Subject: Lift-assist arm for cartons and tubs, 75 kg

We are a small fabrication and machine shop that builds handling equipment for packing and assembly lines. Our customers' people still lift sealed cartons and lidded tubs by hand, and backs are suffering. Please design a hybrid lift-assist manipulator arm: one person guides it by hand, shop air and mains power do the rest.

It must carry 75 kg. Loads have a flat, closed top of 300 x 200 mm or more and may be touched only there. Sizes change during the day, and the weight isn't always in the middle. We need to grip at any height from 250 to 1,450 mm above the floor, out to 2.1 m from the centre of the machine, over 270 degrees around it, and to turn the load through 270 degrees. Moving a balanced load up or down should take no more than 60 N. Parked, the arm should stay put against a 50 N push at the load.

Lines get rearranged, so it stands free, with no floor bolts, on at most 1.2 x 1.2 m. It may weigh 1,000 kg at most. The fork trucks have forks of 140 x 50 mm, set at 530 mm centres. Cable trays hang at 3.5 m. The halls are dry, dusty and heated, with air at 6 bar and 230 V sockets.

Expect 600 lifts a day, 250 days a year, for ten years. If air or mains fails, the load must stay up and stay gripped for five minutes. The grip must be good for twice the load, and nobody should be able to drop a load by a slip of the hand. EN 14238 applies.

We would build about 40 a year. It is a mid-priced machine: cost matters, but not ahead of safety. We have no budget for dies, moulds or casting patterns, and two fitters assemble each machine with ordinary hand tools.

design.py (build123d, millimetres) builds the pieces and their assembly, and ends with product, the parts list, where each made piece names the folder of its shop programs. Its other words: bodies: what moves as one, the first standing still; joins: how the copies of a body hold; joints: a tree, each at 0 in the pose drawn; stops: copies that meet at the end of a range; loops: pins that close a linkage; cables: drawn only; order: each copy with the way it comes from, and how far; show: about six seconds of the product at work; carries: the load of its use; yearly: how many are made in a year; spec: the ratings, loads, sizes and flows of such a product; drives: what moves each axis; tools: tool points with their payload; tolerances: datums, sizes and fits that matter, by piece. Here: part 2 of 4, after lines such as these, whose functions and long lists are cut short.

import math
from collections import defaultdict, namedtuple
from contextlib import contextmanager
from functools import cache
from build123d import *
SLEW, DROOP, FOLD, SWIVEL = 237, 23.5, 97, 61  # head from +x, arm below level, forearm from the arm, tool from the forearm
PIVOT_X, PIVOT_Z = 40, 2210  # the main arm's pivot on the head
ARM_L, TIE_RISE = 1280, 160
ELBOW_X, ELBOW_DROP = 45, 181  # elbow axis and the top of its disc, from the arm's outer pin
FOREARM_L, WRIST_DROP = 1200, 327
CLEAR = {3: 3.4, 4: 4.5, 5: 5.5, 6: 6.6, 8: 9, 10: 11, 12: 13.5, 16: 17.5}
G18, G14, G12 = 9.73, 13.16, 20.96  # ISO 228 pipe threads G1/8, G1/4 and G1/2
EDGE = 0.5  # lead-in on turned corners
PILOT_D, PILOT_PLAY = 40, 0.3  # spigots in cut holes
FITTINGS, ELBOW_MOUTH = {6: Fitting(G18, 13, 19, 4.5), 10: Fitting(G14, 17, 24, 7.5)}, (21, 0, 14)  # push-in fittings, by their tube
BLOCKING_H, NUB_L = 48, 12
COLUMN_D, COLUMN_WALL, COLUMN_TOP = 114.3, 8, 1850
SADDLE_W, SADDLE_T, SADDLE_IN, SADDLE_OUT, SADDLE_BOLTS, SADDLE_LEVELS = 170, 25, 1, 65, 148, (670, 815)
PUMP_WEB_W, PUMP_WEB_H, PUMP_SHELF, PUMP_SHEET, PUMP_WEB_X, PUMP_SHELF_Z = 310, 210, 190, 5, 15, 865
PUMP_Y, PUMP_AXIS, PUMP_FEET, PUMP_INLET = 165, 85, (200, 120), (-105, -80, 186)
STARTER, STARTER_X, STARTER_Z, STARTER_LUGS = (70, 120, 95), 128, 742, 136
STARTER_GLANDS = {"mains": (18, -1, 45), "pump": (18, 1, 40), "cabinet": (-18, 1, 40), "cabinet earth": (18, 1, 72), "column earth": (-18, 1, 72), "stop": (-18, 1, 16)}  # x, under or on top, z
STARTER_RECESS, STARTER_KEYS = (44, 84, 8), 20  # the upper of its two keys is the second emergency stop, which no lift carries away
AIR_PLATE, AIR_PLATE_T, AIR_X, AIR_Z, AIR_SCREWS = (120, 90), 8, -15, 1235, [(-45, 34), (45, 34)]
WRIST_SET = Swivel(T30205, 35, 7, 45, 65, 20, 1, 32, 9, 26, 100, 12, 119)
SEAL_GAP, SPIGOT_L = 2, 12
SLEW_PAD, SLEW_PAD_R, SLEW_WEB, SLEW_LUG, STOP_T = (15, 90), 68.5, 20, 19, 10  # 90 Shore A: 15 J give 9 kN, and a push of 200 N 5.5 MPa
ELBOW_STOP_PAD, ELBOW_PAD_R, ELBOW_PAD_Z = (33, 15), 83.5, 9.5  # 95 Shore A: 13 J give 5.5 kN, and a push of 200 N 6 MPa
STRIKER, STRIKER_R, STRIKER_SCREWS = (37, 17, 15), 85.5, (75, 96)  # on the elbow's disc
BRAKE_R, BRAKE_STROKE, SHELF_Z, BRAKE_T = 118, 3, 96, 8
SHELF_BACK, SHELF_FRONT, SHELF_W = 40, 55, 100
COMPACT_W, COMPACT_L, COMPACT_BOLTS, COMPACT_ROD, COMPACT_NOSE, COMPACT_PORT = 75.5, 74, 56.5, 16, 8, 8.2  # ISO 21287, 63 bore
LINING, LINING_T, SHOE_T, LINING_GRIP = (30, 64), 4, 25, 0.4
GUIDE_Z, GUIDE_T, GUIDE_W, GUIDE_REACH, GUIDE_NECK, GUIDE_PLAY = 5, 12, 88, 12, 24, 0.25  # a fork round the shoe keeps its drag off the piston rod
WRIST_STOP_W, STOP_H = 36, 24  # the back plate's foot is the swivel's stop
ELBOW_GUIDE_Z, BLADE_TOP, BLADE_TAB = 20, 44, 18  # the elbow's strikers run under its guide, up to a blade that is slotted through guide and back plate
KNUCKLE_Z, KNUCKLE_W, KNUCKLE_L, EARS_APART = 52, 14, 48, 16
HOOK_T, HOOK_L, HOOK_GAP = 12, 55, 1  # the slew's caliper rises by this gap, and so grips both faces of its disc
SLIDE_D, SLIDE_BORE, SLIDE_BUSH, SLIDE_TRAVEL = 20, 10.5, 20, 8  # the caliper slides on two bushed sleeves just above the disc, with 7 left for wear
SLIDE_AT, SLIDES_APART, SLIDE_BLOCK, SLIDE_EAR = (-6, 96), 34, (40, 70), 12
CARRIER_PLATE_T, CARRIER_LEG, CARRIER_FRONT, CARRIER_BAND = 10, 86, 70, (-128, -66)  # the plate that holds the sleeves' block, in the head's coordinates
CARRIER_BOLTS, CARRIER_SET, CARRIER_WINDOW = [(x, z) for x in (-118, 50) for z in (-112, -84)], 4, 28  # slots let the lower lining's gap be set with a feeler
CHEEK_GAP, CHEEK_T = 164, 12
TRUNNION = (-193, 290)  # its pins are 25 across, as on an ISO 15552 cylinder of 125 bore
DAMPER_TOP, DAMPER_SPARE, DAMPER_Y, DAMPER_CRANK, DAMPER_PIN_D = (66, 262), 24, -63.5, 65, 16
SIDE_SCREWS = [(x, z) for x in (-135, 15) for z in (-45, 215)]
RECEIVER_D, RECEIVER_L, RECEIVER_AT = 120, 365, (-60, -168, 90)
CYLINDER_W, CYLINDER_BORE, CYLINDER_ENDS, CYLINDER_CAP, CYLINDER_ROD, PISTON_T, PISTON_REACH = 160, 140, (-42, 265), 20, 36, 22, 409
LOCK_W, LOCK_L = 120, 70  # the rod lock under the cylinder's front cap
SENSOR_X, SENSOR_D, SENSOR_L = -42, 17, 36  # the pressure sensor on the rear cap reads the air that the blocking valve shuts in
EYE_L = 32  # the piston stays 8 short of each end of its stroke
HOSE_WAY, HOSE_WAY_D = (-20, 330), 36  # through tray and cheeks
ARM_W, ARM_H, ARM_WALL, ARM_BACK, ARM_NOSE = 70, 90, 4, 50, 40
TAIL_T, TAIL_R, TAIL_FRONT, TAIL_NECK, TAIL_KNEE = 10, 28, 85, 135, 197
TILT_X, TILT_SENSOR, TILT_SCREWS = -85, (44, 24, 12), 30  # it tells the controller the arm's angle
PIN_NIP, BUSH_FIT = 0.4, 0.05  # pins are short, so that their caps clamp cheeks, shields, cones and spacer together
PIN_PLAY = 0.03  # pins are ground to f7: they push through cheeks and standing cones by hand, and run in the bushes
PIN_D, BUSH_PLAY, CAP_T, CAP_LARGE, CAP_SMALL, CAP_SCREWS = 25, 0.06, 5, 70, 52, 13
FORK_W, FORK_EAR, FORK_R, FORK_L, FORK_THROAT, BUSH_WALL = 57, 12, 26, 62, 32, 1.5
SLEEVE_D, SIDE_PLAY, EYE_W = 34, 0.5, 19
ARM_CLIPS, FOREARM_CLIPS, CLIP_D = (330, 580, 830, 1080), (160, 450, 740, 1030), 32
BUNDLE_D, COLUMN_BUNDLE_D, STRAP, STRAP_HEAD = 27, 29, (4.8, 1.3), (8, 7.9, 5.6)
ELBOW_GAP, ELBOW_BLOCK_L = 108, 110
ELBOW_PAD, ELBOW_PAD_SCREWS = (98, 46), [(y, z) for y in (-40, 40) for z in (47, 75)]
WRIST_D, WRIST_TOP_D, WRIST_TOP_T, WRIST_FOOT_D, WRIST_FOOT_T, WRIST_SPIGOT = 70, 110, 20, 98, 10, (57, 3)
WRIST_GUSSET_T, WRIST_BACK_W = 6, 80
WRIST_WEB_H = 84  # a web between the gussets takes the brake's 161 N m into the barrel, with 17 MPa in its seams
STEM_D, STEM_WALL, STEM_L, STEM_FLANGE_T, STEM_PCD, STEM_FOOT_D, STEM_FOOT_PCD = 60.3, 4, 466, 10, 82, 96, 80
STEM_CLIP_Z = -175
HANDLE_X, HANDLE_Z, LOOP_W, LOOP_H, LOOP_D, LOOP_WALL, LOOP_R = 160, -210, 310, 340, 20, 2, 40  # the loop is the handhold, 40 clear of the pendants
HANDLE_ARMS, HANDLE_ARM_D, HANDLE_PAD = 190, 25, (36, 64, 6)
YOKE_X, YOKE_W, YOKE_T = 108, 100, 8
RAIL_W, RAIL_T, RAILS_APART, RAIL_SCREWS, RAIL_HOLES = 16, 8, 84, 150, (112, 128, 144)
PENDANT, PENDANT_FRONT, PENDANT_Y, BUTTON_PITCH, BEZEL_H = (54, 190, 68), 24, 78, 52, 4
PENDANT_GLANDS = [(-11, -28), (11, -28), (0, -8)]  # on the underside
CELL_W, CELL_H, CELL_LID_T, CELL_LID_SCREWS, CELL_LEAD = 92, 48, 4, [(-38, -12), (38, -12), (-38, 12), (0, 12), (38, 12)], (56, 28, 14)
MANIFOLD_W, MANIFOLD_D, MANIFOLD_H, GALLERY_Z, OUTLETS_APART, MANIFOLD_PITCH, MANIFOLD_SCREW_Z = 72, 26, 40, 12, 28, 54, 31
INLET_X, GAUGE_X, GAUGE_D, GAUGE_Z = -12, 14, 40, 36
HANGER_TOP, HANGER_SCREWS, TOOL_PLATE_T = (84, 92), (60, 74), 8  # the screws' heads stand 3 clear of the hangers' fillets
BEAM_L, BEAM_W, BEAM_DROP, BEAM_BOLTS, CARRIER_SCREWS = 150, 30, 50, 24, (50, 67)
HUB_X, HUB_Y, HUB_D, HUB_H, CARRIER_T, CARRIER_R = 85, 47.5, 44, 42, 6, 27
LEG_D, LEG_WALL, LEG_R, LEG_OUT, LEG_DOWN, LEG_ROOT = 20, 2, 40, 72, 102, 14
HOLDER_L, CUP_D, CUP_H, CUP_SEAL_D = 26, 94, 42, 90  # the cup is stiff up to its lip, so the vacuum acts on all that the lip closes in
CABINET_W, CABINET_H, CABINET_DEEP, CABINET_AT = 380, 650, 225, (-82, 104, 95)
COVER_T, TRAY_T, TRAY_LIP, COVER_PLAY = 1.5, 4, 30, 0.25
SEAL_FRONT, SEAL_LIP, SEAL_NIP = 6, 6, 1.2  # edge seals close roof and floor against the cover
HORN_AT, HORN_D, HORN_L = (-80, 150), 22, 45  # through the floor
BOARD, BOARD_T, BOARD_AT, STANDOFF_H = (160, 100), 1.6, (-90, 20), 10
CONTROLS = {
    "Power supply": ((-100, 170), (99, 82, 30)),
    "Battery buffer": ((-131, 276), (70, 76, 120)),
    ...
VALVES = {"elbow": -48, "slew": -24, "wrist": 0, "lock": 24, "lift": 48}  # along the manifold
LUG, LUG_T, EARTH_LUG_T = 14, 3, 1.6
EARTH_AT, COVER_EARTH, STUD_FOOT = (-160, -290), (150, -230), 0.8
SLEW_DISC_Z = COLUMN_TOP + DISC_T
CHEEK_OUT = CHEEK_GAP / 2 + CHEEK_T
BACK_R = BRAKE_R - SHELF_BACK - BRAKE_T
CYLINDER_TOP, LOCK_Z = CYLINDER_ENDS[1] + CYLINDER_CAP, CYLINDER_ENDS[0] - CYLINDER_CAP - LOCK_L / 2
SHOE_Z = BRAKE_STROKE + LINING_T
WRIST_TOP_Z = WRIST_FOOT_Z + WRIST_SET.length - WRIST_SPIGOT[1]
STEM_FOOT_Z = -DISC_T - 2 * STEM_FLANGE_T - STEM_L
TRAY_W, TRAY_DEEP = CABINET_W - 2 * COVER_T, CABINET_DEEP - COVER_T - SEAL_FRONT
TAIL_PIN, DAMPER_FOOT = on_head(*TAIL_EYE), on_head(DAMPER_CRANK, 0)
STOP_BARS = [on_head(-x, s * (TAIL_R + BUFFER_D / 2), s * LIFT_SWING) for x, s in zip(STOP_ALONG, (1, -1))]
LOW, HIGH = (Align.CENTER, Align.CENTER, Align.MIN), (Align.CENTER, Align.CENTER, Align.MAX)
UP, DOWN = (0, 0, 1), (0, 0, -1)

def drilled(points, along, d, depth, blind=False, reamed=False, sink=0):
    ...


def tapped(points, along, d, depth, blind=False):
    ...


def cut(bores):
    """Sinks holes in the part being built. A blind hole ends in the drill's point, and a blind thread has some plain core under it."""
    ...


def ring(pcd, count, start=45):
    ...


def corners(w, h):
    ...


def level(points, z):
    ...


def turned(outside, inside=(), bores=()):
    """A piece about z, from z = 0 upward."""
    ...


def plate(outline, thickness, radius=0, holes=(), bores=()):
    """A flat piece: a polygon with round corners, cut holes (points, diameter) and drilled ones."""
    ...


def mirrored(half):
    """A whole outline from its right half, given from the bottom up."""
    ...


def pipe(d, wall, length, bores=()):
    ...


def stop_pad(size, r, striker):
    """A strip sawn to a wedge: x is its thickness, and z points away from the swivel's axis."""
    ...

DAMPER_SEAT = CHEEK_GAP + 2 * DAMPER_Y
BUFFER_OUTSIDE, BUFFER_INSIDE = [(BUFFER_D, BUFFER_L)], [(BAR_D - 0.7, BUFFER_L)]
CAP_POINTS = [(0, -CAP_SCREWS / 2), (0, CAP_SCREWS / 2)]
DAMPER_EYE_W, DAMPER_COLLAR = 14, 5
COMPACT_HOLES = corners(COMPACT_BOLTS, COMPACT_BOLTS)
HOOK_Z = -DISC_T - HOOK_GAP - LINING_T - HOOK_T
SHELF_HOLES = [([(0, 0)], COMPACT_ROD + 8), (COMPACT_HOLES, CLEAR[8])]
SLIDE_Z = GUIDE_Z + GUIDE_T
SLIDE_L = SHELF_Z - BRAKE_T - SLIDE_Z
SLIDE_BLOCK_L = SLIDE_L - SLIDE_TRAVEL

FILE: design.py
SLIDE_OUTSIDE, SLIDE_INSIDE = [(SLIDE_D - PIN_PLAY, SLIDE_L)], [(SLIDE_BORE, SLIDE_L)]
SLIDES = [(SLIDE_AT[0], SLIDE_AT[1] + y) for y in (-SLIDES_APART / 2, SLIDES_APART / 2)]
SLIDE_BLOCK_BORES = drilled([(0, y - SLIDE_AT[1], SLIDE_BLOCK_L) for _, y in SLIDES], DOWN, SLIDE_D + 2 * BUSH_WALL, SLIDE_BLOCK_L, reamed=True, sink=SLIDE_D + 2 * (BUSH_WALL + EDGE))
SLEW_GUIDE_BORES = tapped(level(SLIDES, GUIDE_T), DOWN, 10, GUIDE_T)
BLADE_SLOT = STOP_T + PILOT_PLAY


def slide_ear(root):
    """The ear by which the caliper's shelf or guide reaches the sleeves, from y = root outward and back to the back plate."""
    x, end = SLIDE_AT[0], SLIDES[1][1] + SLIDE_EAR
    return [(x + SLIDE_EAR, root), (x + SLIDE_EAR, end), (x - SLIDE_EAR, end), (-SHELF_BACK, root)]


def guide_fork():
    """The prongs round the shoe, from -y to +y."""
    x, y = (size / 2 + GUIDE_PLAY for size in LINING)
    return [(GUIDE_REACH, -GUIDE_W / 2), (GUIDE_REACH, -y), (-x, -y), (-x, y), (GUIDE_REACH, y), (GUIDE_REACH, GUIDE_W / 2)]


@cache
def make_brake_shelf():
    half = SHELF_W / 2
    outline = [(-SHELF_BACK, -half), (SHELF_FRONT - 8, -half), (SHELF_FRONT, 8 - half), (SHELF_FRONT, half - 8), (SHELF_FRONT - 8, half), (-SHELF_BACK, half)]
    return plate(outline, BRAKE_T, 0, SHELF_HOLES)


@cache
def make_elbow_brake_back():
    outline = mirrored([(BLADE_SLOT / 2, BLADE_TOP), (BLADE_SLOT / 2, ELBOW_GUIDE_Z), (SHELF_W / 2, ELBOW_GUIDE_Z), (SHELF_W / 2, SHELF_Z)])
    return plate(outline, BRAKE_T, 0, [(ELBOW_PAD_SCREWS, CLEAR[8])])


@cache
def make_elbow_brake_guide():
    half = [(BLADE_TAB - SHELF_BACK, BLADE_SLOT / 2), (-SHELF_BACK, BLADE_SLOT / 2), (-SHELF_BACK, GUIDE_W / 2)]
    return plate([(x, -y) for x, y in half] + guide_fork() + half[::-1], GUIDE_T)


@cache
def make_elbow_stop_blade():  # welded above the guide only, so that its pads lie flat
    inner, outer = (ELBOW_PAD_R + s * ELBOW_STOP_PAD[0] / 2 for s in (-1, 1))
    foot, tab = ELBOW_PAD_Z - ELBOW_STOP_PAD[1] / 2, BACK_R + BRAKE_T + BLADE_TAB
    return plate([(inner, foot), (outer, foot), (outer, ELBOW_GUIDE_Z), (tab, ELBOW_GUIDE_Z), (tab, BLADE_TOP), (BACK_R, BLADE_TOP), (BACK_R, ELBOW_GUIDE_Z), (inner, ELBOW_GUIDE_Z)], STOP_T)


@cache
def make_elbow_stop_pad():
    return stop_pad(ELBOW_STOP_PAD, ELBOW_PAD_R, STRIKER[2])


@cache
def make_elbow_brake_pad():
    middle = sum(z for _, z in ELBOW_PAD_SCREWS) / len(ELBOW_PAD_SCREWS)
    return plate(ELBOW_PAD, BACK_R - ELBOW_BLOCK_L / 2, 4, [([(y, z - middle) for y, z in ELBOW_PAD_SCREWS], CLEAR[8])])


@cache
def make_wrist_brake_back():
    foot, edge = WRIST_STOP_W / 2, WRIST_BACK_W / 2
    return plate(mirrored([(foot, BRAKE_STROKE), (foot, STOP_H), (edge, STOP_H + 4), (edge, WRIST_TOP_Z - WRIST_TOP_T)]), BRAKE_T)


@cache
def make_wrist_web():
    return plate((BACK_R - WRIST_D / 2, WRIST_WEB_H), BRAKE_T)


@cache
def make_wrist_gusset():
    top = WRIST_TOP_Z - WRIST_TOP_T
    return plate([(-BACK_R, STOP_H + 4), (-BACK_R + 14, STOP_H + 4), (-12, top), (-BACK_R, top)], WRIST_GUSSET_T)


@cache
def make_slew_brake_back():
    return plate(mirrored([(LINING[1] / 2 + 8, HOOK_Z - 8), (LINING[1] / 2 + 8, SHELF_Z)]), BRAKE_T)


@cache
def make_slew_brake_hook():  # it carries the second lining, under the disc
    return plate((HOOK_L, LINING[1]), HOOK_T)


@cache
def make_slew_brake_shelf():  # it ends with the cylinder, so that the post's lug passes
    half, front = SHELF_W / 2, COMPACT_W / 2
    return plate([(-SHELF_BACK, -half), (front, -half), (front, half), *slide_ear(half)], BRAKE_T, 0, SHELF_HOLES + [(SLIDES, CLEAR[10])])


@cache
def make_slew_brake_guide():
    return plate([(-SHELF_BACK, -GUIDE_W / 2), *guide_fork(), *slide_ear(GUIDE_W / 2)], GUIDE_T, bores=SLEW_GUIDE_BORES)


@cache
def make_caliper_carrier():  # its window passes the head of the lower lift stop's bolt
    rear, front = (-SLIDE_AT[1] + s * CARRIER_LEG / 2 for s in (-1, 1))
    foot, (low, high) = SLEW_DISC_Z + SLIDE_Z - PIVOT_Z, CARRIER_BAND
    with BuildPart() as carrier:
        with BuildSketch() as flat:
            Polygon((rear, foot), (front, foot), (front, low), (CARRIER_FRONT, low), (CARRIER_FRONT, high), (rear, high), align=None)
            fillet(flat.vertices(), 6)
            with Locations(*CARRIER_BOLTS):
                SlotCenterToCenter(CARRIER_SET, CLEAR[10], rotation=90, mode=Mode.SUBTRACT)
            with Locations(STOP_BARS[1]):
                Circle(CARRIER_WINDOW / 2, mode=Mode.SUBTRACT)
        extrude(amount=CARRIER_PLATE_T, dir=UP)
    return carrier.part


@cache
def make_caliper_block():  # reamed after welding
    return plate(SLIDE_BLOCK, SLIDE_BLOCK_L, bores=SLIDE_BLOCK_BORES)


@cache
def make_caliper_sleeve():
    return turned(SLIDE_OUTSIDE, SLIDE_INSIDE)


@cache
def make_brake_guide():
    back = -LINING[0] / 2 - GUIDE_PLAY - BRAKE_T
    half = [(-SHELF_BACK, GUIDE_NECK / 2), (back, GUIDE_NECK / 2), (back, GUIDE_W / 2)]
    return plate([(x, -y) for x, y in half] + guide_fork() + half[::-1], GUIDE_T)


@cache
def make_brake_shoe():
    return plate(LINING, SHOE_T, 2)


@cache
def make_brake_ear():
    high, half = KNUCKLE_Z - SHOE_Z - SHOE_T, LINING[0] / 2 - 2
    with BuildPart() as ear:
        with BuildSketch():
            Circle(half)
            Rectangle(2 * half, high, align=(Align.CENTER, Align.MAX))
            Circle(5.2, mode=Mode.SUBTRACT)
        extrude(amount=BRAKE_T)
    return ear.part


# ---------------------------------------------------------------- Stem, handle and cup tool

STEM_BORES = tapped([(0, STEM_D / 2, STEM_CLIP_Z - STEM_FOOT_Z - STEM_FLANGE_T)], (0, -1, 0), 4, STEM_WALL + 1)
HANDLE_ARM_X = STEM_D / 2 + HANDLE_PAD[2]
YOKE_L = HANDLE_X - RAIL_T / 2 - YOKE_X
RAIL_BORES = tapped([(0, y, RAIL_T) for y in (-RAIL_SCREWS / 2, RAIL_SCREWS / 2)], DOWN, 5, RAIL_T)
MANIFOLD_SCREWS = [(x, MANIFOLD_SCREW_Z) for x in (-MANIFOLD_PITCH / 2, MANIFOLD_PITCH / 2)]
MANIFOLD_INLET, MANIFOLD_GAUGE = ((x, MANIFOLD_D / 2, MANIFOLD_H) for x in (INLET_X, GAUGE_X))
MANIFOLD_OUTLETS = [port for s in (-1, 1) for port in (((s * MANIFOLD_W / 2, MANIFOLD_D / 2, GALLERY_Z), (s, 0, 0)), ((s * OUTLETS_APART / 2, MANIFOLD_D, GALLERY_Z), (0, 1, 0)))]
MANIFOLD_BORES = [  # the vacuum comes in on top, runs along one gallery and leaves at its ends and at the back
    *drilled([MANIFOLD_OUTLETS[0][0]], (1, 0, 0), 8.8, MANIFOLD_W), *drilled([MANIFOLD_INLET], DOWN, 8.8, MANIFOLD_H - GALLERY_Z, True),
    *tapped([MANIFOLD_INLET], DOWN, G14, 10, True), *(b for at, out in MANIFOLD_OUTLETS for b in tapped([at], tuple(-v for v in out), G18, 13, True)),
    *drilled([MANIFOLD_GAUGE], DOWN, 5, MANIFOLD_H - GALLERY_Z, True), *tapped([MANIFOLD_GAUGE], DOWN, G18, 9, True),
    *drilled([(x, MANIFOLD_D, z) for x, z in MANIFOLD_SCREWS], (0, -1, 0), CLEAR[5], MANIFOLD_D)]
BEAM_BORES = [*tapped([(x, BEAM_W / 2, HUB_H / 2) for x in (-BEAM_BOLTS / 2, BEAM_BOLTS / 2)], (0, -1, 0), 8, BEAM_W),
              *(b for z, way in ((HUB_H, DOWN), (0, UP)) for b in tapped([(s * x, 0, z) for s in (1, -1) for x in CARRIER_SCREWS], way, 6, 12, True))]
HUB_OUTSIDE = [(16, CARRIER_T), (HUB_D, HUB_H), (16, CARRIER_T - 1), (13, 4), (16, 19)]
HUB_L = sum(length for _, length in HUB_OUTSIDE)
LEG_Z = CARRIER_T + HUB_H / 2
HUB_BORES = [*drilled([(0, 0, HUB_L)], DOWN, 6, HUB_L - LEG_Z + 4, True), *tapped([(0, 0, HUB_L)], DOWN, G18, 9, True)]
HUB_SIDE_BORES = drilled([(-HUB_D / 2, 0, LEG_Z)], (1, 0, 0), 8.8, HUB_D / 2, True)
HUB_SOCKET = (LEG_D + 0.3, HUB_D / 2 - LEG_ROOT)
BOW_PATH = [(0, -LOOP_H / 2, 0), (LOOP_W / 2, -LOOP_H / 2, 0), (LOOP_W / 2, LOOP_H / 2, 0), (0, LOOP_H / 2, 0)]
LEG_PATH = [(-LEG_ROOT, 0, 0), (-LEG_OUT, 0, 0), (-LEG_OUT, 0, -LEG_DOWN)]
HOLDER_OUTSIDE = [(46, 8), (36, 6), (26, HOLDER_L - 14), (LEG_D - 2 * LEG_WALL - 0.2, 10)]
HOLDER_BORES = [*drilled([(0, 0, 0)], UP, 8.8, HOLDER_L + 10), *tapped([(0, 0, 0)], UP, G14, 11, True)]


@cache
def make_stem_flange():
    return plate(WRIST_SET.flange_d, STEM_FLANGE_T, 0, [([(0, 0)], PILOT_D + PILOT_PLAY), (ring(STEM_PCD, 4), CLEAR[8])])


@cache
def make_stem_tube():
    return pipe(STEM_D, STEM_WALL, STEM_L, STEM_BORES)


@cache
def make_stem_foot():
    return plate(STEM_FOOT_D, STEM_FLANGE_T, 0, [([(0, 0)], 20), (ring(STEM_FOOT_PCD, 4), CLEAR[6])])


@cache
def make_handle_pad():
    return plate(HANDLE_PAD[:2], HANDLE_PAD[2], 4)


@cache
def make_handle_arm():
    return pipe(HANDLE_ARM_D, 0, YOKE_X - HANDLE_ARM_X)


@cache
def make_handle_yoke():
    x, y = YOKE_L / 2, YOKE_W / 2
    return plate([(-x, -y + 18), (-x + 18, -y), (x, -y), (x, y), (-x + 18, y), (-x, y - 18)], YOKE_T)


@cache
def make_handle_rail():
    return plate((RAIL_W, LOOP_H - LOOP_D), RAIL_T, 0, [([(0, s * y) for s in (1, -1) for y in RAIL_HOLES], 5)], RAIL_BORES)


def bent_tube(points, d, wall, radius):
    with BuildPart() as tube:
        with BuildLine() as path:
            FilletPolyline(*points, radius=radius)
        with BuildSketch(Plane(points[0], z_dir=Vector(points[1]) - Vector(points[0]))):
            Circle(d / 2)
            Circle(d / 2 - wall, mode=Mode.SUBTRACT)
        sweep(path=path.line)
    return tube.part


@cache
def make_handle_bow():
    return bent_tube(BOW_PATH, LOOP_D, LOOP_WALL, LOOP_R)


@cache
def make_vacuum_manifold():
    with BuildPart() as block:
        Box(MANIFOLD_W, MANIFOLD_D, MANIFOLD_H, align=(Align.CENTER, Align.MIN, Align.MIN))
        cut(MANIFOLD_BORES)
    return block.part


@cache
def make_tool_top_plate():
    return plate(HANGER_TOP, TOOL_PLATE_T, 6, [(corners(*HANGER_SCREWS), CLEAR[6])])


@cache
def make_tool_hanger():
    bolts = [(x, -BEAM_DROP - HUB_H / 2) for x in (-BEAM_BOLTS / 2, BEAM_BOLTS / 2)]
    return plate(mirrored([(28, -BEAM_DROP - HUB_H), (28, -BEAM_DROP + 10), (36, 0)]), TOOL_PLATE_T, 0, [(bolts, CLEAR[8])])


@cache
def make_cross_beam():
    with BuildPart() as beam:
        Box(BEAM_L, BEAM_W, HUB_H, align=LOW)
        cut(BEAM_BORES)
    return beam.part


@cache
def make_hub_carrier():
    with BuildPart() as carrier:
        with BuildSketch():
            with Locations((HUB_X, 0)):
                SlotCenterToCenter(2 * HUB_Y, 2 * CARRIER_R, rotation=90)
                Rectangle(HUB_X - CARRIER_SCREWS[0] + 10, BEAM_W, align=(Align.MAX, Align.CENTER))
            with Locations((HUB_X, -HUB_Y), (HUB_X, HUB_Y)):
                Circle(8.15, mode=Mode.SUBTRACT)
            with Locations(*[(x, 0) for x in CARRIER_SCREWS]):
                Circle(CLEAR[6] / 2, mode=Mode.SUBTRACT)
        extrude(amount=CARRIER_T)
    return carrier.part


@cache
def make_leg_hub():
    blank = turned(HUB_OUTSIDE, bores=HUB_BORES + HUB_SIDE_BORES)
    with BuildPart() as hub:
        add(blank)
        with Locations(Plane((-HUB_D / 2, 0, LEG_Z), z_dir=(1, 0, 0))):
            Cylinder(HUB_SOCKET[0] / 2, HUB_SOCKET[1], align=LOW, mode=Mode.SUBTRACT)
    return hub.part


@cache
def make_hub_washer():
    return plate(2 * CARRIER_R - 6, 5, 0, [([(0, 0)], 16.5)])


@cache
def make_cup_leg():
    return bent_tube(LEG_PATH, LEG_D, LEG_WALL, LEG_R)


@cache
def make_cup_holder():  # welded to its leg with 309L filler
    return turned(HOLDER_OUTSIDE, bores=HOLDER_BORES)


# ---------------------------------------------------------------- Bought parts

HEX = {4: (7, 2.8, 3.2, 2.2), 8: (13, 5.3, 6.8, 4), 10: (16, 6.4, 8.4, 5), 12: (18, 7.5, 10.8, 6), 16: (24, 10, 14.8, 8), 20: (30, 12.5, 18, 10)}  # flats, head, nut, thin nut
SOCKET = {3: (5.5, 2.5), 4: (7, 3), 5: (8.5, 4), 6: (10, 5), 8: (13, 6), 10: (16, 8), 12: (18, 10)}  # head, key
ALONG_X, ALONG_Y = (0, 90, 0), (-90, 0, 0)


def hexagon(flats, z, height, mode=Mode.ADD):
    extrude(Pos(0, 0, z) * Face(Wire.make_polygon(level(ring(flats / math.cos(math.pi / 6), 6, 0), 0))), amount=height, dir=UP, mode=mode)


def rod(d, at, length, turn=(0, 0, 0), mode=Mode.ADD):
    """A cylinder from a point, along z or as turned."""
    with Locations(Location(at, turn)):
        Cylinder(d / 2, length, align=LOW, mode=mode)


def slab(size, at, radius=0, mode=Mode.ADD):
    """A block that stands on a point, with round upright edges."""
    with BuildSketch(Plane(at)) as foot:
        RectangleRounded(*size[:2], radius) if radius else Rectangle(*size[:2])
    extrude(foot.sketch, amount=size[2], mode=mode)


@cache
def make_hex_bolt(d, length):
    with BuildPart() as bolt:
        hexagon(HEX[d][0], 0, HEX[d][1])
        Cylinder(d / 2, length, align=HIGH)
    return bolt.part


@cache
def make_socket_screw(d, length):
    with BuildPart() as screw:
        Cylinder(SOCKET[d][0] / 2, d, align=LOW)
        chamfer(screw.edges().sort_by(Axis.Z)[-1], d / 12)
        Cylinder(d / 2, length, align=HIGH)
        hexagon(SOCKET[d][1], d / 2, d, Mode.SUBTRACT)
    return screw.part


@cache
def make_button_screw(d, length):
    with BuildPart() as screw:
        Cone(0.95 * d, 0.5 * d, 0.55 * d, align=LOW)
        Cylinder(d / 2, length, align=HIGH)
        hexagon(0.6 * d, 0.2 * d, d, Mode.SUBTRACT)
    return screw.part


@cache
def make_countersunk_screw(d, length):
    with BuildPart() as screw:
        Cone(d / 2, 1.12 * d, 0.62 * d, align=HIGH)
        Cylinder(d / 2, length, align=HIGH)
        hexagon(0.6 * d, -0.4 * d, d, Mode.SUBTRACT)
    return screw.part


@cache
def make_nut(d, thin=False):
    with BuildPart() as nut:
        hexagon(HEX[d][0], 0, HEX[d][3 if thin else 2])
        Cylinder(d / 2, HEX[d][2], align=LOW, mode=Mode.SUBTRACT)
    return nut.part


@cache
def make_lock_nut(d):
    flats, _, high, _ = HEX[d]
    with BuildPart() as nut:
        hexagon(flats, 0, high)
        rod(flats - 1, (0, 0, high), 0.3 * d)
        rod(d, (0, 0, 0), 2 * high, mode=Mode.SUBTRACT)
    return nut.part


@cache
def make_dowel(d, length):
    return turned([(d, length)])


@cache
def make_outer_ring(b):
    slope = math.tan(math.radians(b.angle))
    with BuildPart() as cup:
        Cylinder(b.od / 2, b.outer, align=LOW)
        fillet(cup.edges().filter_by(GeomType.CIRCLE).sort_by(Axis.Z)[0], b.corner)
        Cone(0.04 - b.apex * slope, 0.04 + (b.outer - b.apex) * slope, b.outer, align=LOW, mode=Mode.SUBTRACT)
    return cup.part


@cache
def make_inner_ring(b):
    """The cone with its rollers and cage."""
    half = math.radians(b.angle - b.lean)
    slope, long = math.tan(math.radians(b.lean) - half), 0.68 * b.inner
    low, high = b.width - 0.87 * b.inner, b.width - 0.19 * b.inner
    r_low, r_high = (low - b.apex) * slope + 0.05, (high - b.apex) * slope + 0.05
    cage, flare = (b.bore + b.od) / 4 + 0.2 * b.roller, 0.41 * b.inner * math.tan(math.radians(b.lean))
    with BuildPart() as cone:
        with Locations((0, 0, (low + high) / 2)):
            Cone(cage - flare, cage + flare, 0.82 * b.inner)
            Cone(cage - flare - 0.12 * b.roller, cage + flare - 0.12 * b.roller, 0.82 * b.inner, mode=Mode.SUBTRACT)
        with Locations(*[Rot(0, 0, 360 * k / b.count) * Pos(0, 0, b.apex) * Rot(0, b.lean, 0) * Pos(0, 0, b.reach) for k in range(b.count)]):
            Cone((b.reach - long / 2) * math.tan(half), (b.reach + long / 2) * math.tan(half), long)
        with BuildSketch(Plane.XZ):
            Polygon((b.bore / 2, b.width - b.inner), (r_low + 0.12 * b.roller, b.width - b.inner), (r_low + 0.12 * b.roller, low), (r_low, low), (r_high, high),
                    (r_high + 0.35 * b.roller, high), (r_high + 0.35 * b.roller, b.width), (b.bore / 2 + b.corner, b.width), (b.bore / 2, b.width - b.corner), align=None)
        revolve(axis=Axis.Z)
    return cone.part


@cache
def make_lip_seal(s):
    inner, outer = s.land / 2, s.bearing.od / 2
    with BuildPart() as seal:
        with BuildSketch(Plane.XZ):
            Polygon((inner + 1, 0), (outer, 0), (outer, s.seal), (outer - 2, s.seal), (outer - 2, 2), (inner + 3, 2), (inner + 3, s.seal - 1), (inner + 1, s.seal - 1), (inner, s.seal - 2), (inner, s.seal - 3), (inner + 1, 2), align=None)
        revolve(axis=Axis.Z)
    return seal.part


@cache
def make_bearing_nut(s):
    with BuildPart() as nut:
        Cylinder(s.nut_d / 2, s.nut_t, align=LOW)
        Cylinder(s.thread / 2, s.nut_t, align=LOW, mode=Mode.SUBTRACT)
        with PolarLocations(s.nut_d / 2, 4):
            Box(4, 5, s.nut_t, align=LOW, mode=Mode.SUBTRACT)
    return nut.part


@cache
def make_bush(bore, length=CHEEK_T):
    return pipe(bore + 2 * BUSH_WALL + BUSH_FIT, BUSH_WALL + (BUSH_FIT - BUSH_PLAY) / 2, length)


@cache
def make_stop_buffer():
    return turned(BUFFER_OUTSIDE, BUFFER_INSIDE)


@cache
def make_grease_nipple():
    with BuildPart() as nipple:
        rod(6, (0, 0, -5.5), 5.5)
        hexagon(7, 0, 3)
        rod(4, (0, 0, 3), 3)
        with Locations((0, 0, 7)):
            Sphere(3.25)
    return nipple.part


@cache
def make_tilt_sensor():
    with BuildPart() as sensor:
        slab(TILT_SENSOR, (0, 0, 0), 3)
        rod(9, (0, TILT_SENSOR[1] / 2, TILT_SENSOR[2] / 2), NUB_L, ALONG_Y)
        for x in (-TILT_SCREWS / 2, TILT_SCREWS / 2):
            rod(CLEAR[4], (x, 0, 0), TILT_SENSOR[2], mode=Mode.SUBTRACT)
    return sensor.part


@cache
def make_lift_cylinder():
    (low, high), nose = CYLINDER_ENDS, LOCK_Z - LOCK_L / 2
    with BuildPart() as body:
        rod(CYLINDER_BORE + 10, (0, 0, low), high - low)
        for z, height in ((low - CYLINDER_CAP, CYLINDER_CAP), (-18, 36), (high, CYLINDER_CAP)):  # front cap, trunnion ring, rear cap
            slab((CYLINDER_W, CYLINDER_W, height), (0, 0, z), 14)
        slab((LOCK_W, LOCK_W, LOCK_L), (0, 0, nose), 14)  # rod lock
        rod(34, (0, -CHEEK_GAP / 2 + 0.3, 0), CHEEK_GAP - 0.6, ALONG_Y)
        rod(PIN_D - PIN_PLAY, (0, -CHEEK_OUT + 1, 0), 2 * CHEEK_OUT - 2, ALONG_Y)
        for x, y in corners(128, 128):
            rod(14, (x, y, low), CYLINDER_TOP - low + 20)
            rod(22, (x, y, CYLINDER_TOP), 12)
        rod(CYLINDER_BORE, (0, 0, low), high - low, mode=Mode.SUBTRACT)
        rod(CYLINDER_ROD + 0.1, (0, 0, nose), low - nose, mode=Mode.SUBTRACT)
        rod(14, (0, 0, high), CYLINDER_CAP, mode=Mode.SUBTRACT)
        rod(G12, (0, 0, CYLINDER_TOP - 14), 14, mode=Mode.SUBTRACT)
        rod(4, (SENSOR_X, 0, high), CYLINDER_CAP, mode=Mode.SUBTRACT)
        rod(G18, (SENSOR_X, 0, CYLINDER_TOP - 9), 9, mode=Mode.SUBTRACT)
        rod(G18, (LOCK_W / 2 - 9, 0, LOCK_Z), 9, ALONG_X, Mode.SUBTRACT)  # air here opens the lock
        rod(8, (-LOCK_W / 2 - 5, 0, low - CYLINDER_CAP), CYLINDER_CAP, mode=Mode.SUBTRACT)  # breather
    return body.part


@cache
def make_lift_piston():
    with BuildPart() as piston:
        rod(CYLINDER_ROD, (0, 0, EYE_L), PISTON_REACH - EYE_L)
        rod(CYLINDER_BORE - 0.1, (0, 0, PISTON_REACH), PISTON_T)
        slab((30, EYE_W, EYE_L), (0, 0, 0))
        rod(2 * TAIL_R, (0, -EYE_W / 2, 0), EYE_W, ALONG_Y)
        rod(PIN_D + BUSH_PLAY, (0, -EYE_W / 2, 0), EYE_W, ALONG_Y, Mode.SUBTRACT)
    return piston.part


@cache
def make_damper_barrel():
    with BuildPart() as barrel:
        slab((32, DAMPER_SEAT - 2 * SIDE_PLAY, 56), (0, 0, -40), 3)
        rod(18, (0, 0, -195), 155)
        rod(23, (0, 0, -195), 14)
        rod(23, (0, 0, -68), 10)
        rod(10.1, (0, 0, -195), 150, mode=Mode.SUBTRACT)
        rod(DAMPER_PIN_D, (0, -DAMPER_SEAT / 2, 0), DAMPER_SEAT, ALONG_Y, Mode.SUBTRACT)
    return barrel.part


@cache
def make_damper_rod():
    with BuildPart() as plunger:
        rod(10, (0, 0, 0), 165)
        rod(28, (0, -DAMPER_EYE_W / 2, 0), DAMPER_EYE_W, ALONG_Y)
        rod(DAMPER_PIN_D, (0, -DAMPER_EYE_W / 2, 0), DAMPER_EYE_W, ALONG_Y, Mode.SUBTRACT)
    return plunger.part


@cache
def make_air_receiver():
    foot = -RECEIVER_AT[1] - CHEEK_OUT
    with BuildPart() as tank:
        Cylinder(RECEIVER_D / 2, RECEIVER_L)
        fillet(tank.edges().filter_by(GeomType.CIRCLE), 45)
        for z in sorted({z - RECEIVER_AT[2] for _, z in SIDE_SCREWS}):
            slab((176, 5, 28), (0, foot - 2.5, z - 14))
            slab((50, 16, 28), (0, foot - 12, z - 14))
        with BuildPart(mode=Mode.SUBTRACT) as room:
            Cylinder(RECEIVER_D / 2 - 2.5, RECEIVER_L - 5)
            fillet(room.edges().filter_by(GeomType.CIRCLE), 42.5)
        for z in (RECEIVER_L / 2 - 3, -RECEIVER_L / 2 - 8):
            rod(24, (0, 0, z), 11)
            rod(G14, (0, 0, z), 11, mode=Mode.SUBTRACT)
        for x, z in SIDE_SCREWS:
            rod(CLEAR[8], (x - RECEIVER_AT[0], foot - 5, z - RECEIVER_AT[2]), 5, ALONG_Y, Mode.SUBTRACT)
    return tank.part


@cache
def make_brake_cylinder():
    """The rod comes out of the face at z = 0, downward; the port looks along +y."""
    cap = 2 * COMPACT_PORT
    with BuildPart() as body:
        slab((COMPACT_W, COMPACT_W, COMPACT_L), (0, 0, 0), 7.5)
        for x, y in ring(COMPACT_W - 2, 4, 0)[::2] + [(0, 1 - COMPACT_W / 2)]:  # sensor grooves
            slab((5.2, 5.2, COMPACT_L), (x, y, 0), mode=Mode.SUBTRACT)
        for x, y in COMPACT_HOLES:
            rod(6.8, (x, y, 0), COMPACT_L, mode=Mode.SUBTRACT)
            for z in (0, COMPACT_L - 16):
                rod(8, (x, y, z), 16, mode=Mode.SUBTRACT)
        rod(G18, (0, COMPACT_W / 2 - 9, COMPACT_L - COMPACT_PORT), 9, ALONG_Y, Mode.SUBTRACT)
        rod(G18, (0, COMPACT_W / 2 - 3, COMPACT_PORT), 3, ALONG_Y, Mode.SUBTRACT)  # breather
        rod(COMPACT_ROD + 0.1, (0, 0, 0), COMPACT_L - cap, mode=Mode.SUBTRACT)
    return body.part


@cache
def make_brake_piston_rod():
    with BuildPart() as piston:
        rod(COMPACT_ROD, (0, 0, -COMPACT_NOSE), COMPACT_NOSE + COMPACT_L - 2 * COMPACT_PORT)
        rod(10, (0, 0, -COMPACT_NOSE), 16, mode=Mode.SUBTRACT)
    return piston.part


@cache
def make_rod_end():
    with BuildPart() as eye:
        rod(10, (0, 0, 0), KNUCKLE_L)
        rod(28, (0, -5.25, 0), 10.5, ALONG_Y)
        rod(15, (0, -KNUCKLE_W / 2, 0), KNUCKLE_W, ALONG_Y)
        rod(10.05, (0, -KNUCKLE_W / 2, 0), KNUCKLE_W, ALONG_Y, Mode.SUBTRACT)
    return eye.part


@cache
def make_brake_lining():
    return plate(LINING, LINING_T, 2)

@cache
def make_fitting(tube, elbow=False):
    """A push-in fitting on z = 0; an elbow's mouth looks along +x."""
    (thread, body, high, bore), (reach, _, mouth) = FITTINGS[tube], ELBOW_MOUTH
    with BuildPart() as fitting:
        rod(thread, (0, 0, -7), 7)
        hexagon(body, 0, 6)
        rod(body - 1, (0, 0, 6), high - 6 + 2 * elbow)
        if elbow:
            rod(body - 2, (0, 0, mouth), reach, ALONG_X)
            rod(tube + 0.1, (10, 0, mouth), reach, ALONG_X, Mode.SUBTRACT)
            rod(bore - 0.3, (0, 0, mouth), 10, ALONG_X, Mode.SUBTRACT)
        else:
            rod(tube + 0.1, (0, 0, high - 12), 12, mode=Mode.SUBTRACT)
        rod(bore, (0, 0, -7), high + 5, mode=Mode.SUBTRACT)
    return fitting.part


@cache
def make_blocking_valve():
    with BuildPart() as valve:
        rod(G12, (0, 0, -10), 10)
        hexagon(27, 0, 8)
        rod(30, (0, 0, 8), 24)
        rod(16, (0, 0, 32), BLOCKING_H - 32)
        rod(12, (0, -26, 20), 16, ALONG_Y)  # pilot air in
        rod(8, (10, 0, 20), 10, ALONG_X)  # bleed screw
        rod(10.1, (0, 0, BLOCKING_H - 12), 12, mode=Mode.SUBTRACT)
        rod(FITTINGS[10].bore, (0, 0, -10), BLOCKING_H, mode=Mode.SUBTRACT)
    return valve.part


@cache
def make_pressure_sensor():
    with BuildPart() as sensor:
        rod(G18, (0, 0, -7), 7)
        hexagon(SENSOR_D, 0, 7)
        rod(SENSOR_D - 1, (0, 0, 7), SENSOR_L - NUB_L - 7)
        rod(9, (0, 0, SENSOR_L - NUB_L), NUB_L)
    return sensor.part


@cache
def make_receiver_block():
    """It hangs under the receiver, with z downward: inlet along -x, safety valve along +x, gauge along +y, and the dump cock lowest."""
    with BuildPart() as block:
        rod(G14, (0, 0, -7), 7)
        hexagon(17, 0, 8)
        slab((26, 26, 28), (0, 0, 8), 3)
        rod(16, (-34, 0, 22), 21, ALONG_X)
        rod(15, (13, 0, 22), 26, ALONG_X)
        rod(10, (0, 13, 22), 8, ALONG_Y)
        rod(GAUGE_D, (0, 21, 22), 18, ALONG_Y)
        rod(18, (0, 0, 36), 24)
        slab((34, 8, 12), (0, 11, 46), 2)  # lockable handle
        rod(FITTINGS[10].bore, (0, 0, -7), 33, mode=Mode.SUBTRACT)
        rod(FITTINGS[10].bore - 0.3, (-34, 0, 22), 34, ALONG_X, Mode.SUBTRACT)
        rod(10.1, (-34, 0, 22), 12, ALONG_X, Mode.SUBTRACT)
    return block.part


@cache
def make_vacuum_gauge():
    """Its dial looks along +x."""
    with BuildPart() as gauge:
        rod(G18, (0, 0, -7), 7)
        slab((12, 12, GAUGE_Z - GAUGE_D / 2 + 2), (0, 0, 0))
        rod(GAUGE_D, (-9, 0, GAUGE_Z), 22, ALONG_X)
        rod(GAUGE_D - 4, (12, 0, GAUGE_Z), 1, ALONG_X, Mode.SUBTRACT)
    return gauge.part


@cache
def make_suction_cup():
    r, seal = CUP_D / 2, CUP_SEAL_D / 2
    with BuildPart() as cup:
        with BuildSketch(Plane.XZ):
            with BuildLine():
                dome = RadiusArc((22, 0), (seal, -24), 26)
                Polyline(dome @ 1, (r - 5, -28), (r - 5, -31), (r, 2 - CUP_H), (r, -CUP_H), (seal, -CUP_H), (r - 10, -33), (r - 10, -24))
                inner = RadiusArc((r - 10, -24), (16, -8), -17)
                Polyline(inner @ 1, (4, -8), (4, 9), (G14 / 2, 9), (G14 / 2, 0), dome @ 0)
            make_face()
        revolve(axis=Axis.Z)
    return cup.part


@cache
def make_hose_clip():
    with BuildPart() as clip:
        slab((14, CLIP_D - 1, 1.5), (0, CLIP_D / 2 - 7.5, 0))
        rod(CLIP_D + 3, (-7, 24, CLIP_D / 2 + 1.5), 14, ALONG_X)
        rod(CLIP_D + 0.2, (-7, 24, CLIP_D / 2 + 1.5), 14, ALONG_X, Mode.SUBTRACT)
        rod(CLEAR[4], (0, 0, 0), 1.5, mode=Mode.SUBTRACT)
    return clip.part


@cache
def make_cable_tie(bundle):
    """Drawn tight round a bundle along x, with its tail cut off."""
    (width, t), (long, wide, high) = STRAP, STRAP_HEAD
    with BuildPart() as tie:
        rod(bundle + 2 * t, (-width / 2, 0, 0), width, ALONG_X)
        slab((wide, long, high), (0, 0, -bundle / 2 - high), 1.5)
        rod(bundle, (-wide / 2, 0, 0), wide, ALONG_X, Mode.SUBTRACT)
    return tie.part


@cache
def make_vacuum_pump():
    with BuildPart() as pump:
        slab((PUMP_FEET[0] + 30, PUMP_FEET[1] + 24, 18), (0, 0, 0), 8)
        slab((110, 70, 12), (60, 0, 18))
        rod(118, (-10, 0, PUMP_AXIS), 185, ALONG_X)
        for k in range(14):  # motor fins
            with Locations(Pos(85, 0, PUMP_AXIS) * Rot(-130 + 20 * k, 0, 0) * Pos(0, 0, 61)):
                Box(160, 3, 12)
        slab((105, 80, 50), (75, 0, PUMP_AXIS + 52), 8)  # terminal box
        slab((135, 150, 150), (-82.5, 15, 18), 16)  # pump and oil case
        rod(70, (PUMP_INLET[0], -15, 168), 34)  # inlet filter and trap
        rod(20, PUMP_INLET, 40, ALONG_Y)
        for x, y in corners(*PUMP_FEET):
            rod(8, (x, y, 0), 15, mode=Mode.SUBTRACT)
    return pump.part


@cache
def make_pump_cowl():
    with BuildPart() as cowl:
        rod(142, (175, 0, PUMP_AXIS), 68, ALONG_X)
        fillet(cowl.edges().filter_by(GeomType.CIRCLE).sort_by(Axis.X)[-1], 22)
        rod(110, (175, 0, PUMP_AXIS), 56, ALONG_X, Mode.SUBTRACT)
        for y in range(-32, 33, 16):
            slab((14, 7, 84 - abs(y)), (238, y, PUMP_AXIS - 42 + abs(y) / 2), mode=Mode.SUBTRACT)
    return cowl.part


@cache
def make_pump_guard():
    with BuildPart() as guard:
        slab((14, 150, 185), (-157, 15, 0), 3)
        for y in (-30, 0, 30, 60):
            for z in (20, 65, 110):
                slab((14, 10, 28), (-157, y, z), mode=Mode.SUBTRACT)
    return guard.part


@cache
def make_motor_starter():
    with BuildPart() as box:
        slab(STARTER, (0, 0, 0), 5)
        slab((24, STARTER_LUGS + 14, LUG_T), (0, 0, 0), 4)
        slab(STARTER_RECESS, (0, 0, STARTER[2] - STARTER_RECESS[2]), 3, Mode.SUBTRACT)
        slab((24, 22, 6), (0, -STARTER_KEYS, STARTER[2] - STARTER_RECESS[2]), 3)
        rod(28, (0, STARTER_KEYS, STARTER[2] - STARTER_RECESS[2]), STARTER_RECESS[2])
        for x, s, z in STARTER_GLANDS.values():
            rod(18, (x, s * STARTER[1] / 2, z), NUB_L, (-90 * s, 0, 0))
        for y in (-STARTER_LUGS / 2, STARTER_LUGS / 2):
            rod(CLEAR[5], (0, y, 0), LUG_T, mode=Mode.SUBTRACT)
    return box.part


@cache
def make_air_unit():
    """Lock-out valve and filter-regulator on one bracket; y is up and z = 0 on the plate."""
    with BuildPart() as unit:
        slab((110, 64, LUG_T), (0, 12, 0), 4)
        slab((54, 50, 56), (0, 0, LUG_T), 5)
        slab((28, 28, 6), (0, 0, 59), 3)  # gauge
        for d, y, length in ((48, 25, 35), (36, 60, 36), (50, -95, 70), (34, -106, 11), (12, -122, 16)):  # bonnet, knob, bowl, drain
            rod(d, (0, y, 32), length, ALONG_Y)
        slab((54, 46, 48), (-80, 0, 8), 5)
        rod(32, (-56, 0, 32), 32, ALONG_X)
        rod(16, (-80, -55, 32), 32, ALONG_Y)  # silencer
        rod(12, (-80, 23, 32), 20, ALONG_Y)  # spindle of the knob
        rod(22, (-165, 0, 32), 205, ALONG_X)
        slab((60, 34, 30), (-165, 0, 17), 4)  # inlet block
        rod(24, (-160, -52, 32), 40, ALONG_Y)  # inlet coupling
        for x, y in AIR_SCREWS:
            rod(CLEAR[6], (x, y, 0), LUG_T, mode=Mode.SUBTRACT)
    return unit.part


@cache
def make_lockout_knob():
    with BuildPart() as knob:
        rod(48, (-80, 23, 32), 42, ALONG_Y)
        fillet(knob.edges().filter_by(GeomType.CIRCLE).sort_by(Axis.Y)[-1], 5)
        rod(12, (-80, 23, 32), 20, ALONG_Y, Mode.SUBTRACT)
    return knob.part


@cache
def make_pendant(side):
    """The right (1) or the left (-1) station, with its lugs toward the middle."""
    w, h, deep = PENDANT
    with BuildPart() as box:
        slab(PENDANT, (0, 0, PENDANT_FRONT - deep), 8)
        fillet(box.edges().group_by(Axis.Z)[0], 6)
        slab((w + 2, h + 2, 1), (0, 0, PENDANT_FRONT - 14), mode=Mode.SUBTRACT)  # the lid's seam
        slab((w - 2, h - 2, 1), (0, 0, PENDANT_FRONT - 14), 7)
        for x, y in corners(w - 14, h - 14):  # the lid's sunk screws
            rod(6, (x, y, PENDANT_FRONT - 2), 2, mode=Mode.SUBTRACT)
        for y in (-RAIL_SCREWS / 2, RAIL_SCREWS / 2):
            slab((22, 18, LUG_T), (-side * (w / 2 + 8), y, 0), 3)
            rod(CLEAR[5], (side * (RAILS_APART / 2 - PENDANT_Y), y, 0), LUG_T, mode=Mode.SUBTRACT)
        for y in (-BUTTON_PITCH, 0, BUTTON_PITCH):
            rod(30, (0, y, PENDANT_FRONT), BEZEL_H)
            slab((30, 10, 1), (0, y + 23, PENDANT_FRONT), 1)  # legend plate
        for x, z in PENDANT_GLANDS if side > 0 else PENDANT_GLANDS[1:2]:
            rod(15, (x, -h / 2 - NUB_L, z), NUB_L, ALONG_Y)
    return box.part


@cache
def make_button(d=22, high=6):
    with BuildPart() as button:
        rod(20, (0, 0, 0), high - 5)
        rod(d, (0, 0, high - 5), 5)
        fillet(button.edges().sort_by(Axis.Z)[-1], 2)
    return button.part


@cache
def make_control(name):
    w, h, deep = CONTROLS[name][1]
    with BuildPart() as unit:
        if name.endswith("reservoir"):
            Cylinder(w / 2, deep, align=LOW)
            fillet(unit.edges().sort_by(Axis.Z)[-1], 30)
        else:
            slab((w, h, deep), (0, 0, 0), 3)
        slab((w + 2 * LUG, LUG, LUG_T), (0, 0, 0), 3)
        if name == "Valve manifold":
            for x in VALVES.values():
                slab((18, h + 24, 28), (x, 0, deep), 2)
        elif name.endswith("regulator"):
            rod(0.8 * w, (0, 0, deep), 30)
        elif name in ("Vacuum valve", "Circuit breaker"):
            slab((0.7 * w, 0.6 * h, 14), (0, 0, deep), 2)
        for x in (-(w + LUG) / 2, (w + LUG) / 2):
            rod(CLEAR[4], (x, 0, 0), LUG_T, mode=Mode.SUBTRACT)
    return unit.part


@cache
def make_gland(d):
    with BuildPart() as gland:
        rod(d, (0, 0, -9), 9)
        hexagon(d + 4, 0, 5)
        rod(d - 1, (0, 0, 5), 22)
        hexagon(d + 3, 9, 13)
        rod(d - 5.5, (0, 0, -9), 36, mode=Mode.SUBTRACT)
    return gland.part


@cache
def make_gland_nut(d):
    with BuildPart() as nut:
        hexagon(d + 6, 0, 5)
        rod(d, (0, 0, 0), 5, mode=Mode.SUBTRACT)
    return nut.part


@cache
def make_grommet():
    return turned([(HOSE_WAY_D + 8, 3), (HOSE_WAY_D, TRAY_T), (HOSE_WAY_D + 8, 3)], [(HOSE_WAY_D - 4, TRAY_T + 6)])


@cache
def make_cabinet_seal():
    """It runs round the edge of the tray's roof or floor, in the tray's coordinates."""
    edge, outer = TRAY_W / 2 - 2 * TRAY_T, TRAY_W / 2 + SEAL_NIP
    with BuildPart() as seal:
        slab((2 * outer, 2 * TRAY_T, TRAY_DEEP + SEAL_FRONT + SEAL_NIP), (0, CABINET_H / 2 - TRAY_T, 0))
        fillet(seal.edges().filter_by(Axis.Y).group_by(Axis.Z)[-1], 2 * COVER_T)
        slab((2 * edge, TRAY_T, TRAY_DEEP), (0, (CABINET_H - TRAY_T) / 2, 0), mode=Mode.SUBTRACT)
        slab((2 * edge, CABINET_H, 2 * TRAY_T), (0, 0, 0), mode=Mode.SUBTRACT)
        slab((2 * (edge - SEAL_LIP), CABINET_H, TRAY_DEEP - SEAL_LIP), (0, 0, 0), mode=Mode.SUBTRACT)
    return seal.part


@cache
def make_horn():
    with BuildPart() as horn:
        rod(30, (0, 0, 0), 14)
        fillet(horn.edges().sort_by(Axis.Z)[-1], 3)
        rod(HORN_D, (0, 0, -HORN_L), HORN_L)
        for x, y in ring(14, 6):
            rod(3, (x, y, 10), 4, mode=Mode.SUBTRACT)
    return horn.part


@cache
def make_earth_lug():
    with BuildPart() as lug:
        rod(10, (0, 0, 0), EARTH_LUG_T)
        slab((5, 10, 5), (0, 11, 0), 1)
        slab((5, 8, EARTH_LUG_T), (0, 5, 0))
        rod(CLEAR[4], (0, 0, 0), EARTH_LUG_T, mode=Mode.SUBTRACT)
    return lug.part


@cache
def make_earth_stud():
    with BuildPart() as stud:
        rod(5.5, (0, 0, 0), STUD_FOOT)
        rod(4, (0, 0, STUD_FOOT), 8)
    return stud.part


CELL_BORES = [*tapped(level(ring(STEM_FOOT_PCD, 4), CELL_H), DOWN, 6, 12, True), *tapped(level(corners(*HANGER_SCREWS), 0), UP, 6, 14, True),
              *tapped([(x, -CELL_W / 2, CELL_H / 2 + z) for x, z in CELL_LID_SCREWS], (0, 1, 0), 5, 8, True),
              *tapped([(x, CELL_W / 2, CELL_H - MANIFOLD_H + z) for x, z in MANIFOLD_SCREWS], (0, -1, 0), 5, 10.5, True)]


@cache
def make_load_cell():
    """It weighs what hangs on the cups; its amplifier lies behind the lid."""
    with BuildPart() as cell:
        slab((CELL_W, CELL_W, CELL_H), (0, 0, 0), 4)
        rod(12, (CELL_W / 2, *CELL_LEAD[1:]), CELL_LEAD[0] - CELL_W / 2, ALONG_X)
        cut(CELL_BORES)
    return cell.part


@cache
def make_load_cell_lid():
    return plate((CELL_W - 4, CELL_H - 2), CELL_LID_T, 3, [(CELL_LID_SCREWS, CLEAR[5])])


@cache
def make_standoff():
    with BuildPart() as post:
        hexagon(5.5, 0, STANDOFF_H)
        rod(3, (0, 0, -5), 5)
        rod(3, (0, 0, STANDOFF_H - 6), 6, mode=Mode.SUBTRACT)
    return post.part


# ---------------------------------------------------------------- Where each copy sits, in the order of assembly

PLACES, BODIES, JOINS, ORDER = defaultdict(list), defaultdict(list), [], []
_open = [[]]
WORLD, FLIP = Location(), Rot(180, 0, 0)
ACROSS = Rot(90, 0, 0)  # a plate stands in a frame's xz plane, thick toward -y
RADIAL = Plane.YZ.location  # a plate stands across x, thick toward +x
BACK, AHEAD, LEFT, RIGHT = (-1, 0, 0), (1, 0, 0), (0, 1, 0), (0, -1, 0)


def point(frame, *at):
    return [round(v, 3) for v in (frame * Pos(*at)).position]


def heading(frame, way):
    return [round(v, 6) for v in ((frame * Pos(*way)).position - frame.position).normalized()]


def step(copies, way, travel):
    _open[-1].append({"put": copies, "from": way, "travel": travel} if _open[-1] else {"put": copies})


def copy(piece, body, spot):
    PLACES[piece].append(spot)
    BODIES[body].append(name := f"{piece}-{len(PLACES[piece])}")
    return name


def put(piece, body, *spots, way=UP, frame=None, travel=60, singly=False, **joins):
    """Copies of a piece, each coming in along way (in its own coordinates, or the frame's) and joined to the copies named."""
    names, batches = [copy(piece, body, spot) for spot in spots], defaultdict(list)
    for name, spot in zip(names, spots):
        batches[tuple(heading(frame or spot, way)), singly and name].append(name)
        JOINS.extend([name, other, kind] for kind, others in joins.items() for other in others)
    for (direction, _), batch in batches.items():
        step(batch, list(direction), travel)
    return names


def unit(*parts, way, travel=60):
    """The parts (piece, body, spot) of one bought unit, in one step."""
    step(names := [copy(*part) for part in parts], way, travel)
    return names


@contextmanager
def bench(name, way, travel):
    """What is put inside is built aside, and then comes in as one."""
    _open.append([])
    yield
    ORDER.append({"group": name, "steps": _open.pop()})
    step(["@" + name], way, travel)


def on(frame, points, z=0, turn=WORLD):
    return [frame * Pos(x, y, z) * turn for x, y in points]


def flanks(frame, points, y, sides=(1, -1)):
    """Spots at (x, z) on both sides of a frame, y from its middle, with their z outward."""
    return [frame * Pos(x, s * y, z) * Rot(-90 * s, 0, 0) for s in sides for x, z in points]


def bearing(name, spot, housing, shaft, seat):
    rings = unit((name + " outer ring", housing, spot), (name + " inner ring", shaft, spot), way=heading(spot, UP))
    JOINS.append([rings[0], seat, "press"])
    return rings[1:]


def swivel(name, size, s, fixed, turning, housing, fixed_body, turning_body):
    """Bearings, seal, spindle and nut in a housing whose seal end is at fixed."""
    first = s.seal + SEAL_GAP + s.bearing.width
    cone = bearing(size, fixed * Pos(0, 0, first) * FLIP, fixed_body, turning_body, housing)
    put(name + " seal", fixed_body, fixed, way=DOWN, press=[housing])
    shaft = put(name + " spindle", turning_body, turning * Pos(0, 0, -s.gap - s.flange_t - SPIGOT_L), way=DOWN, travel=s.length + 20, press=cone)
    JOINS.append([*bearing(size, fixed * Pos(0, 0, first + s.between), fixed_body, turning_body, housing), *shaft, "press"])
    put(name + " lock nut", turning_body, turning * Pos(0, 0, first + s.between + s.bearing.width))


def pin(piece, body, frame, at, length, cap):
    """A pin through two cheeks, kept by a cap at each end."""
    put(piece, body, frame * Pos(at[0], length / 2, at[1]) * ACROSS, travel=length + 20)
    for spot in flanks(frame, [at], (length + PIN_NIP) / 2):
        put(cap, body, spot, travel=70)
        put("Countersunk screw M5x16", body, *on(spot, CAP_POINTS, CAP_T), travel=70)


def brake_bracket(frame, body, back, shelf="Brake shelf", guide="Brake guide", guide_z=GUIDE_Z):
    """Shelf and guide on a back plate that is there."""
    put(shelf, body, frame * BRAKE_SHELF, way=AHEAD, weld=back)
    put(guide, body, frame * Pos(0, 0, guide_z), way=AHEAD, weld=back)


def brake(frame, body, shoe_body):
    """Cylinder, knuckle and shoe on their bracket."""
    top = frame * Pos(0, 0, SHELF_Z) * Rot(0, 0, 180)
    with bench("brake " + shoe_body, heading(frame, UP), 120):
        unit(("Brake cylinder", body, top), ("Brake piston rod", shoe_body, top), way=list(UP))
        put("Push-in elbow", body, frame * BRAKE_PORT)
    put("Socket screw M8x20", body, *on(frame, COMPACT_HOLES, SHELF_Z - BRAKE_T, FLIP), travel=30)
    with bench("knuckle " + shoe_body, heading(frame, DOWN), 20):
        put("Rod end", shoe_body, frame * Pos(0, 0, KNUCKLE_Z))
        put("Thin nut M10", shoe_body, top * Pos(0, 0, -COMPACT_NOSE) * FLIP, way=DOWN)
    with bench("shoe " + shoe_body, heading(frame, AHEAD), 100):
        shoe = put("Brake shoe", shoe_body, frame * Pos(0, 0, SHOE_Z))
        put("Brake ear", shoe_body, *(frame * Pos(0, y, KNUCKLE_Z) * ACROSS for y in (-EARS_APART / 2, EARS_APART / 2 + BRAKE_T)), way=LEFT, weld=shoe)
        put("Brake lining", shoe_body, frame * Pos(0, 0, BRAKE_STROKE), way=DOWN, glue=shoe)
    nut, head = flanks(frame, [(0, KNUCKLE_Z)], EARS_APART / 2 + BRAKE_T)
    put("Hex bolt M10x45", shoe_body, head)
    put("Lock nut M10", shoe_body, nut)


def stop_pads(piece, body, frame, r, z, blade):
    """Bonded on both faces of a blade that lies along the frame's x; the one on its left comes first."""
    put(piece, body, *(frame * Plane((r, s * STOP_T / 2, z), x_dir=(0, s, 0), z_dir=AHEAD).location for s in (1, -1)), way=AHEAD, travel=30, glue=blade)


def clip(body, *spots):
    put("Hose clip", body, *spots)
    put("Button screw M4x8", body, *(spot * Pos(0, 0, 1.5) for spot in spots))


def clips(frame, body, stations, z):
    clip(body, *(frame * Pos(x, -CLIP_D / 2, z) * Rot(0, 180, 0) for x in stations))


def earth(body, spot):
    put("Earth lug", body, spot)
    put("Button screw M4x8", body, spot * Pos(0, 0, EARTH_LUG_T))


def hanging(top, foot):
    """The frame at top (x, z on the head) whose -z points at foot."""
    dx, dz = top[0] - foot[0], top[1] - foot[1]
    return HEAD * Pos(top[0], 0, top[1]) * Rot(0, math.degrees(math.atan2(dx, dz)), 0), math.hypot(dx, dz)


HEAD = Rot(0, 0, SLEW) * Pos(0, 0, PIVOT_Z)
ARM = HEAD * Pos(PIVOT_X, 0, 0) * Rot(0, DROOP, 0)
TIE = HEAD * Pos(PIVOT_X, 0, TIE_RISE) * Rot(0, DROOP, 0)
ELBOW = ARM * Pos(ARM_L, 0, 0) * Rot(0, -DROOP, 0)
ELBOW_AXIS = ELBOW * Pos(ELBOW_X, 0, -ELBOW_DROP)
FOREARM = ELBOW_AXIS * Rot(0, 0, FOLD)
WRIST = FOREARM * Pos(FOREARM_L, 0, -WRIST_DROP)
TOOL = WRIST * Rot(0, 0, SWIVEL)
CYLINDER, CYLINDER_REACH = hanging(TRUNNION, TAIL_PIN)
LIFT_PORT = CYLINDER * Pos(0, 0, CYLINDER_TOP)
SENSOR_PORT = LIFT_PORT * Pos(SENSOR_X, 0, 0)
LOCK_PORT = CYLINDER * Pos(LOCK_W / 2, 0, LOCK_Z) * Rot(*ALONG_X)
TILT = ARM * Pos(TILT_X, ARM_W / 2 + TAIL_T, 0) * Rot(0, 0, 180) * ACROSS
DAMPER, DAMPER_REACH = hanging(DAMPER_TOP, DAMPER_FOOT)
CABINET = HEAD * Plane(CABINET_AT, x_dir=BACK, z_dir=LEFT).location
RECEIVER = HEAD * Pos(*RECEIVER_AT)
SLEW_BRAKE = HEAD * Pos(0, -BRAKE_R, SLEW_DISC_Z - PIVOT_Z) * Rot(0, 0, 90)
ELBOW_BRAKE = ELBOW_AXIS * Pos(BRAKE_R, 0, 0)
WRIST_BRAKE = WRIST * Rot(0, 0, 180) * Pos(BRAKE_R, 0, 0)
BRAKE_BACK, BRAKE_SHELF = Pos(-SHELF_BACK - BRAKE_T, 0, 0) * RADIAL, Pos(0, 0, SHELF_Z - BRAKE_T)
BRAKE_PORT = Plane((0, -COMPACT_W / 2, SHELF_Z + COMPACT_L - COMPACT_PORT), x_dir=BACK, z_dir=RIGHT).location
PUMP = Pos(PUMP_WEB_X, PUMP_Y, PUMP_SHELF_Z)
STARTER_BOX = Pos(STARTER_X, SADDLE_OUT, STARTER_Z) * ACROSS
AIR_UNIT = Pos(AIR_X, -COLUMN_D / 2 - AIR_PLATE_T, AIR_Z) * ACROSS
HANDLE = TOOL * Pos(HANDLE_X, 0, HANDLE_Z) * RADIAL
PENDANTS = [HANDLE * Pos(side * PENDANT_Y, 0, RAIL_T / 2) for side in (1, -1)]
CELL = TOOL * Pos(0, 0, STEM_FOOT_Z - CELL_H)
MANIFOLD = CELL * Pos(0, CELL_W / 2, CELL_H - MANIFOLD_H)
BEAM = CELL * Pos(0, 0, -TOOL_PLATE_T - BEAM_DROP - HUB_H)
HUB_POINTS = corners(2 * HUB_X, 2 * HUB_Y)
HUBS = on(BEAM, HUB_POINTS, -CARRIER_T)
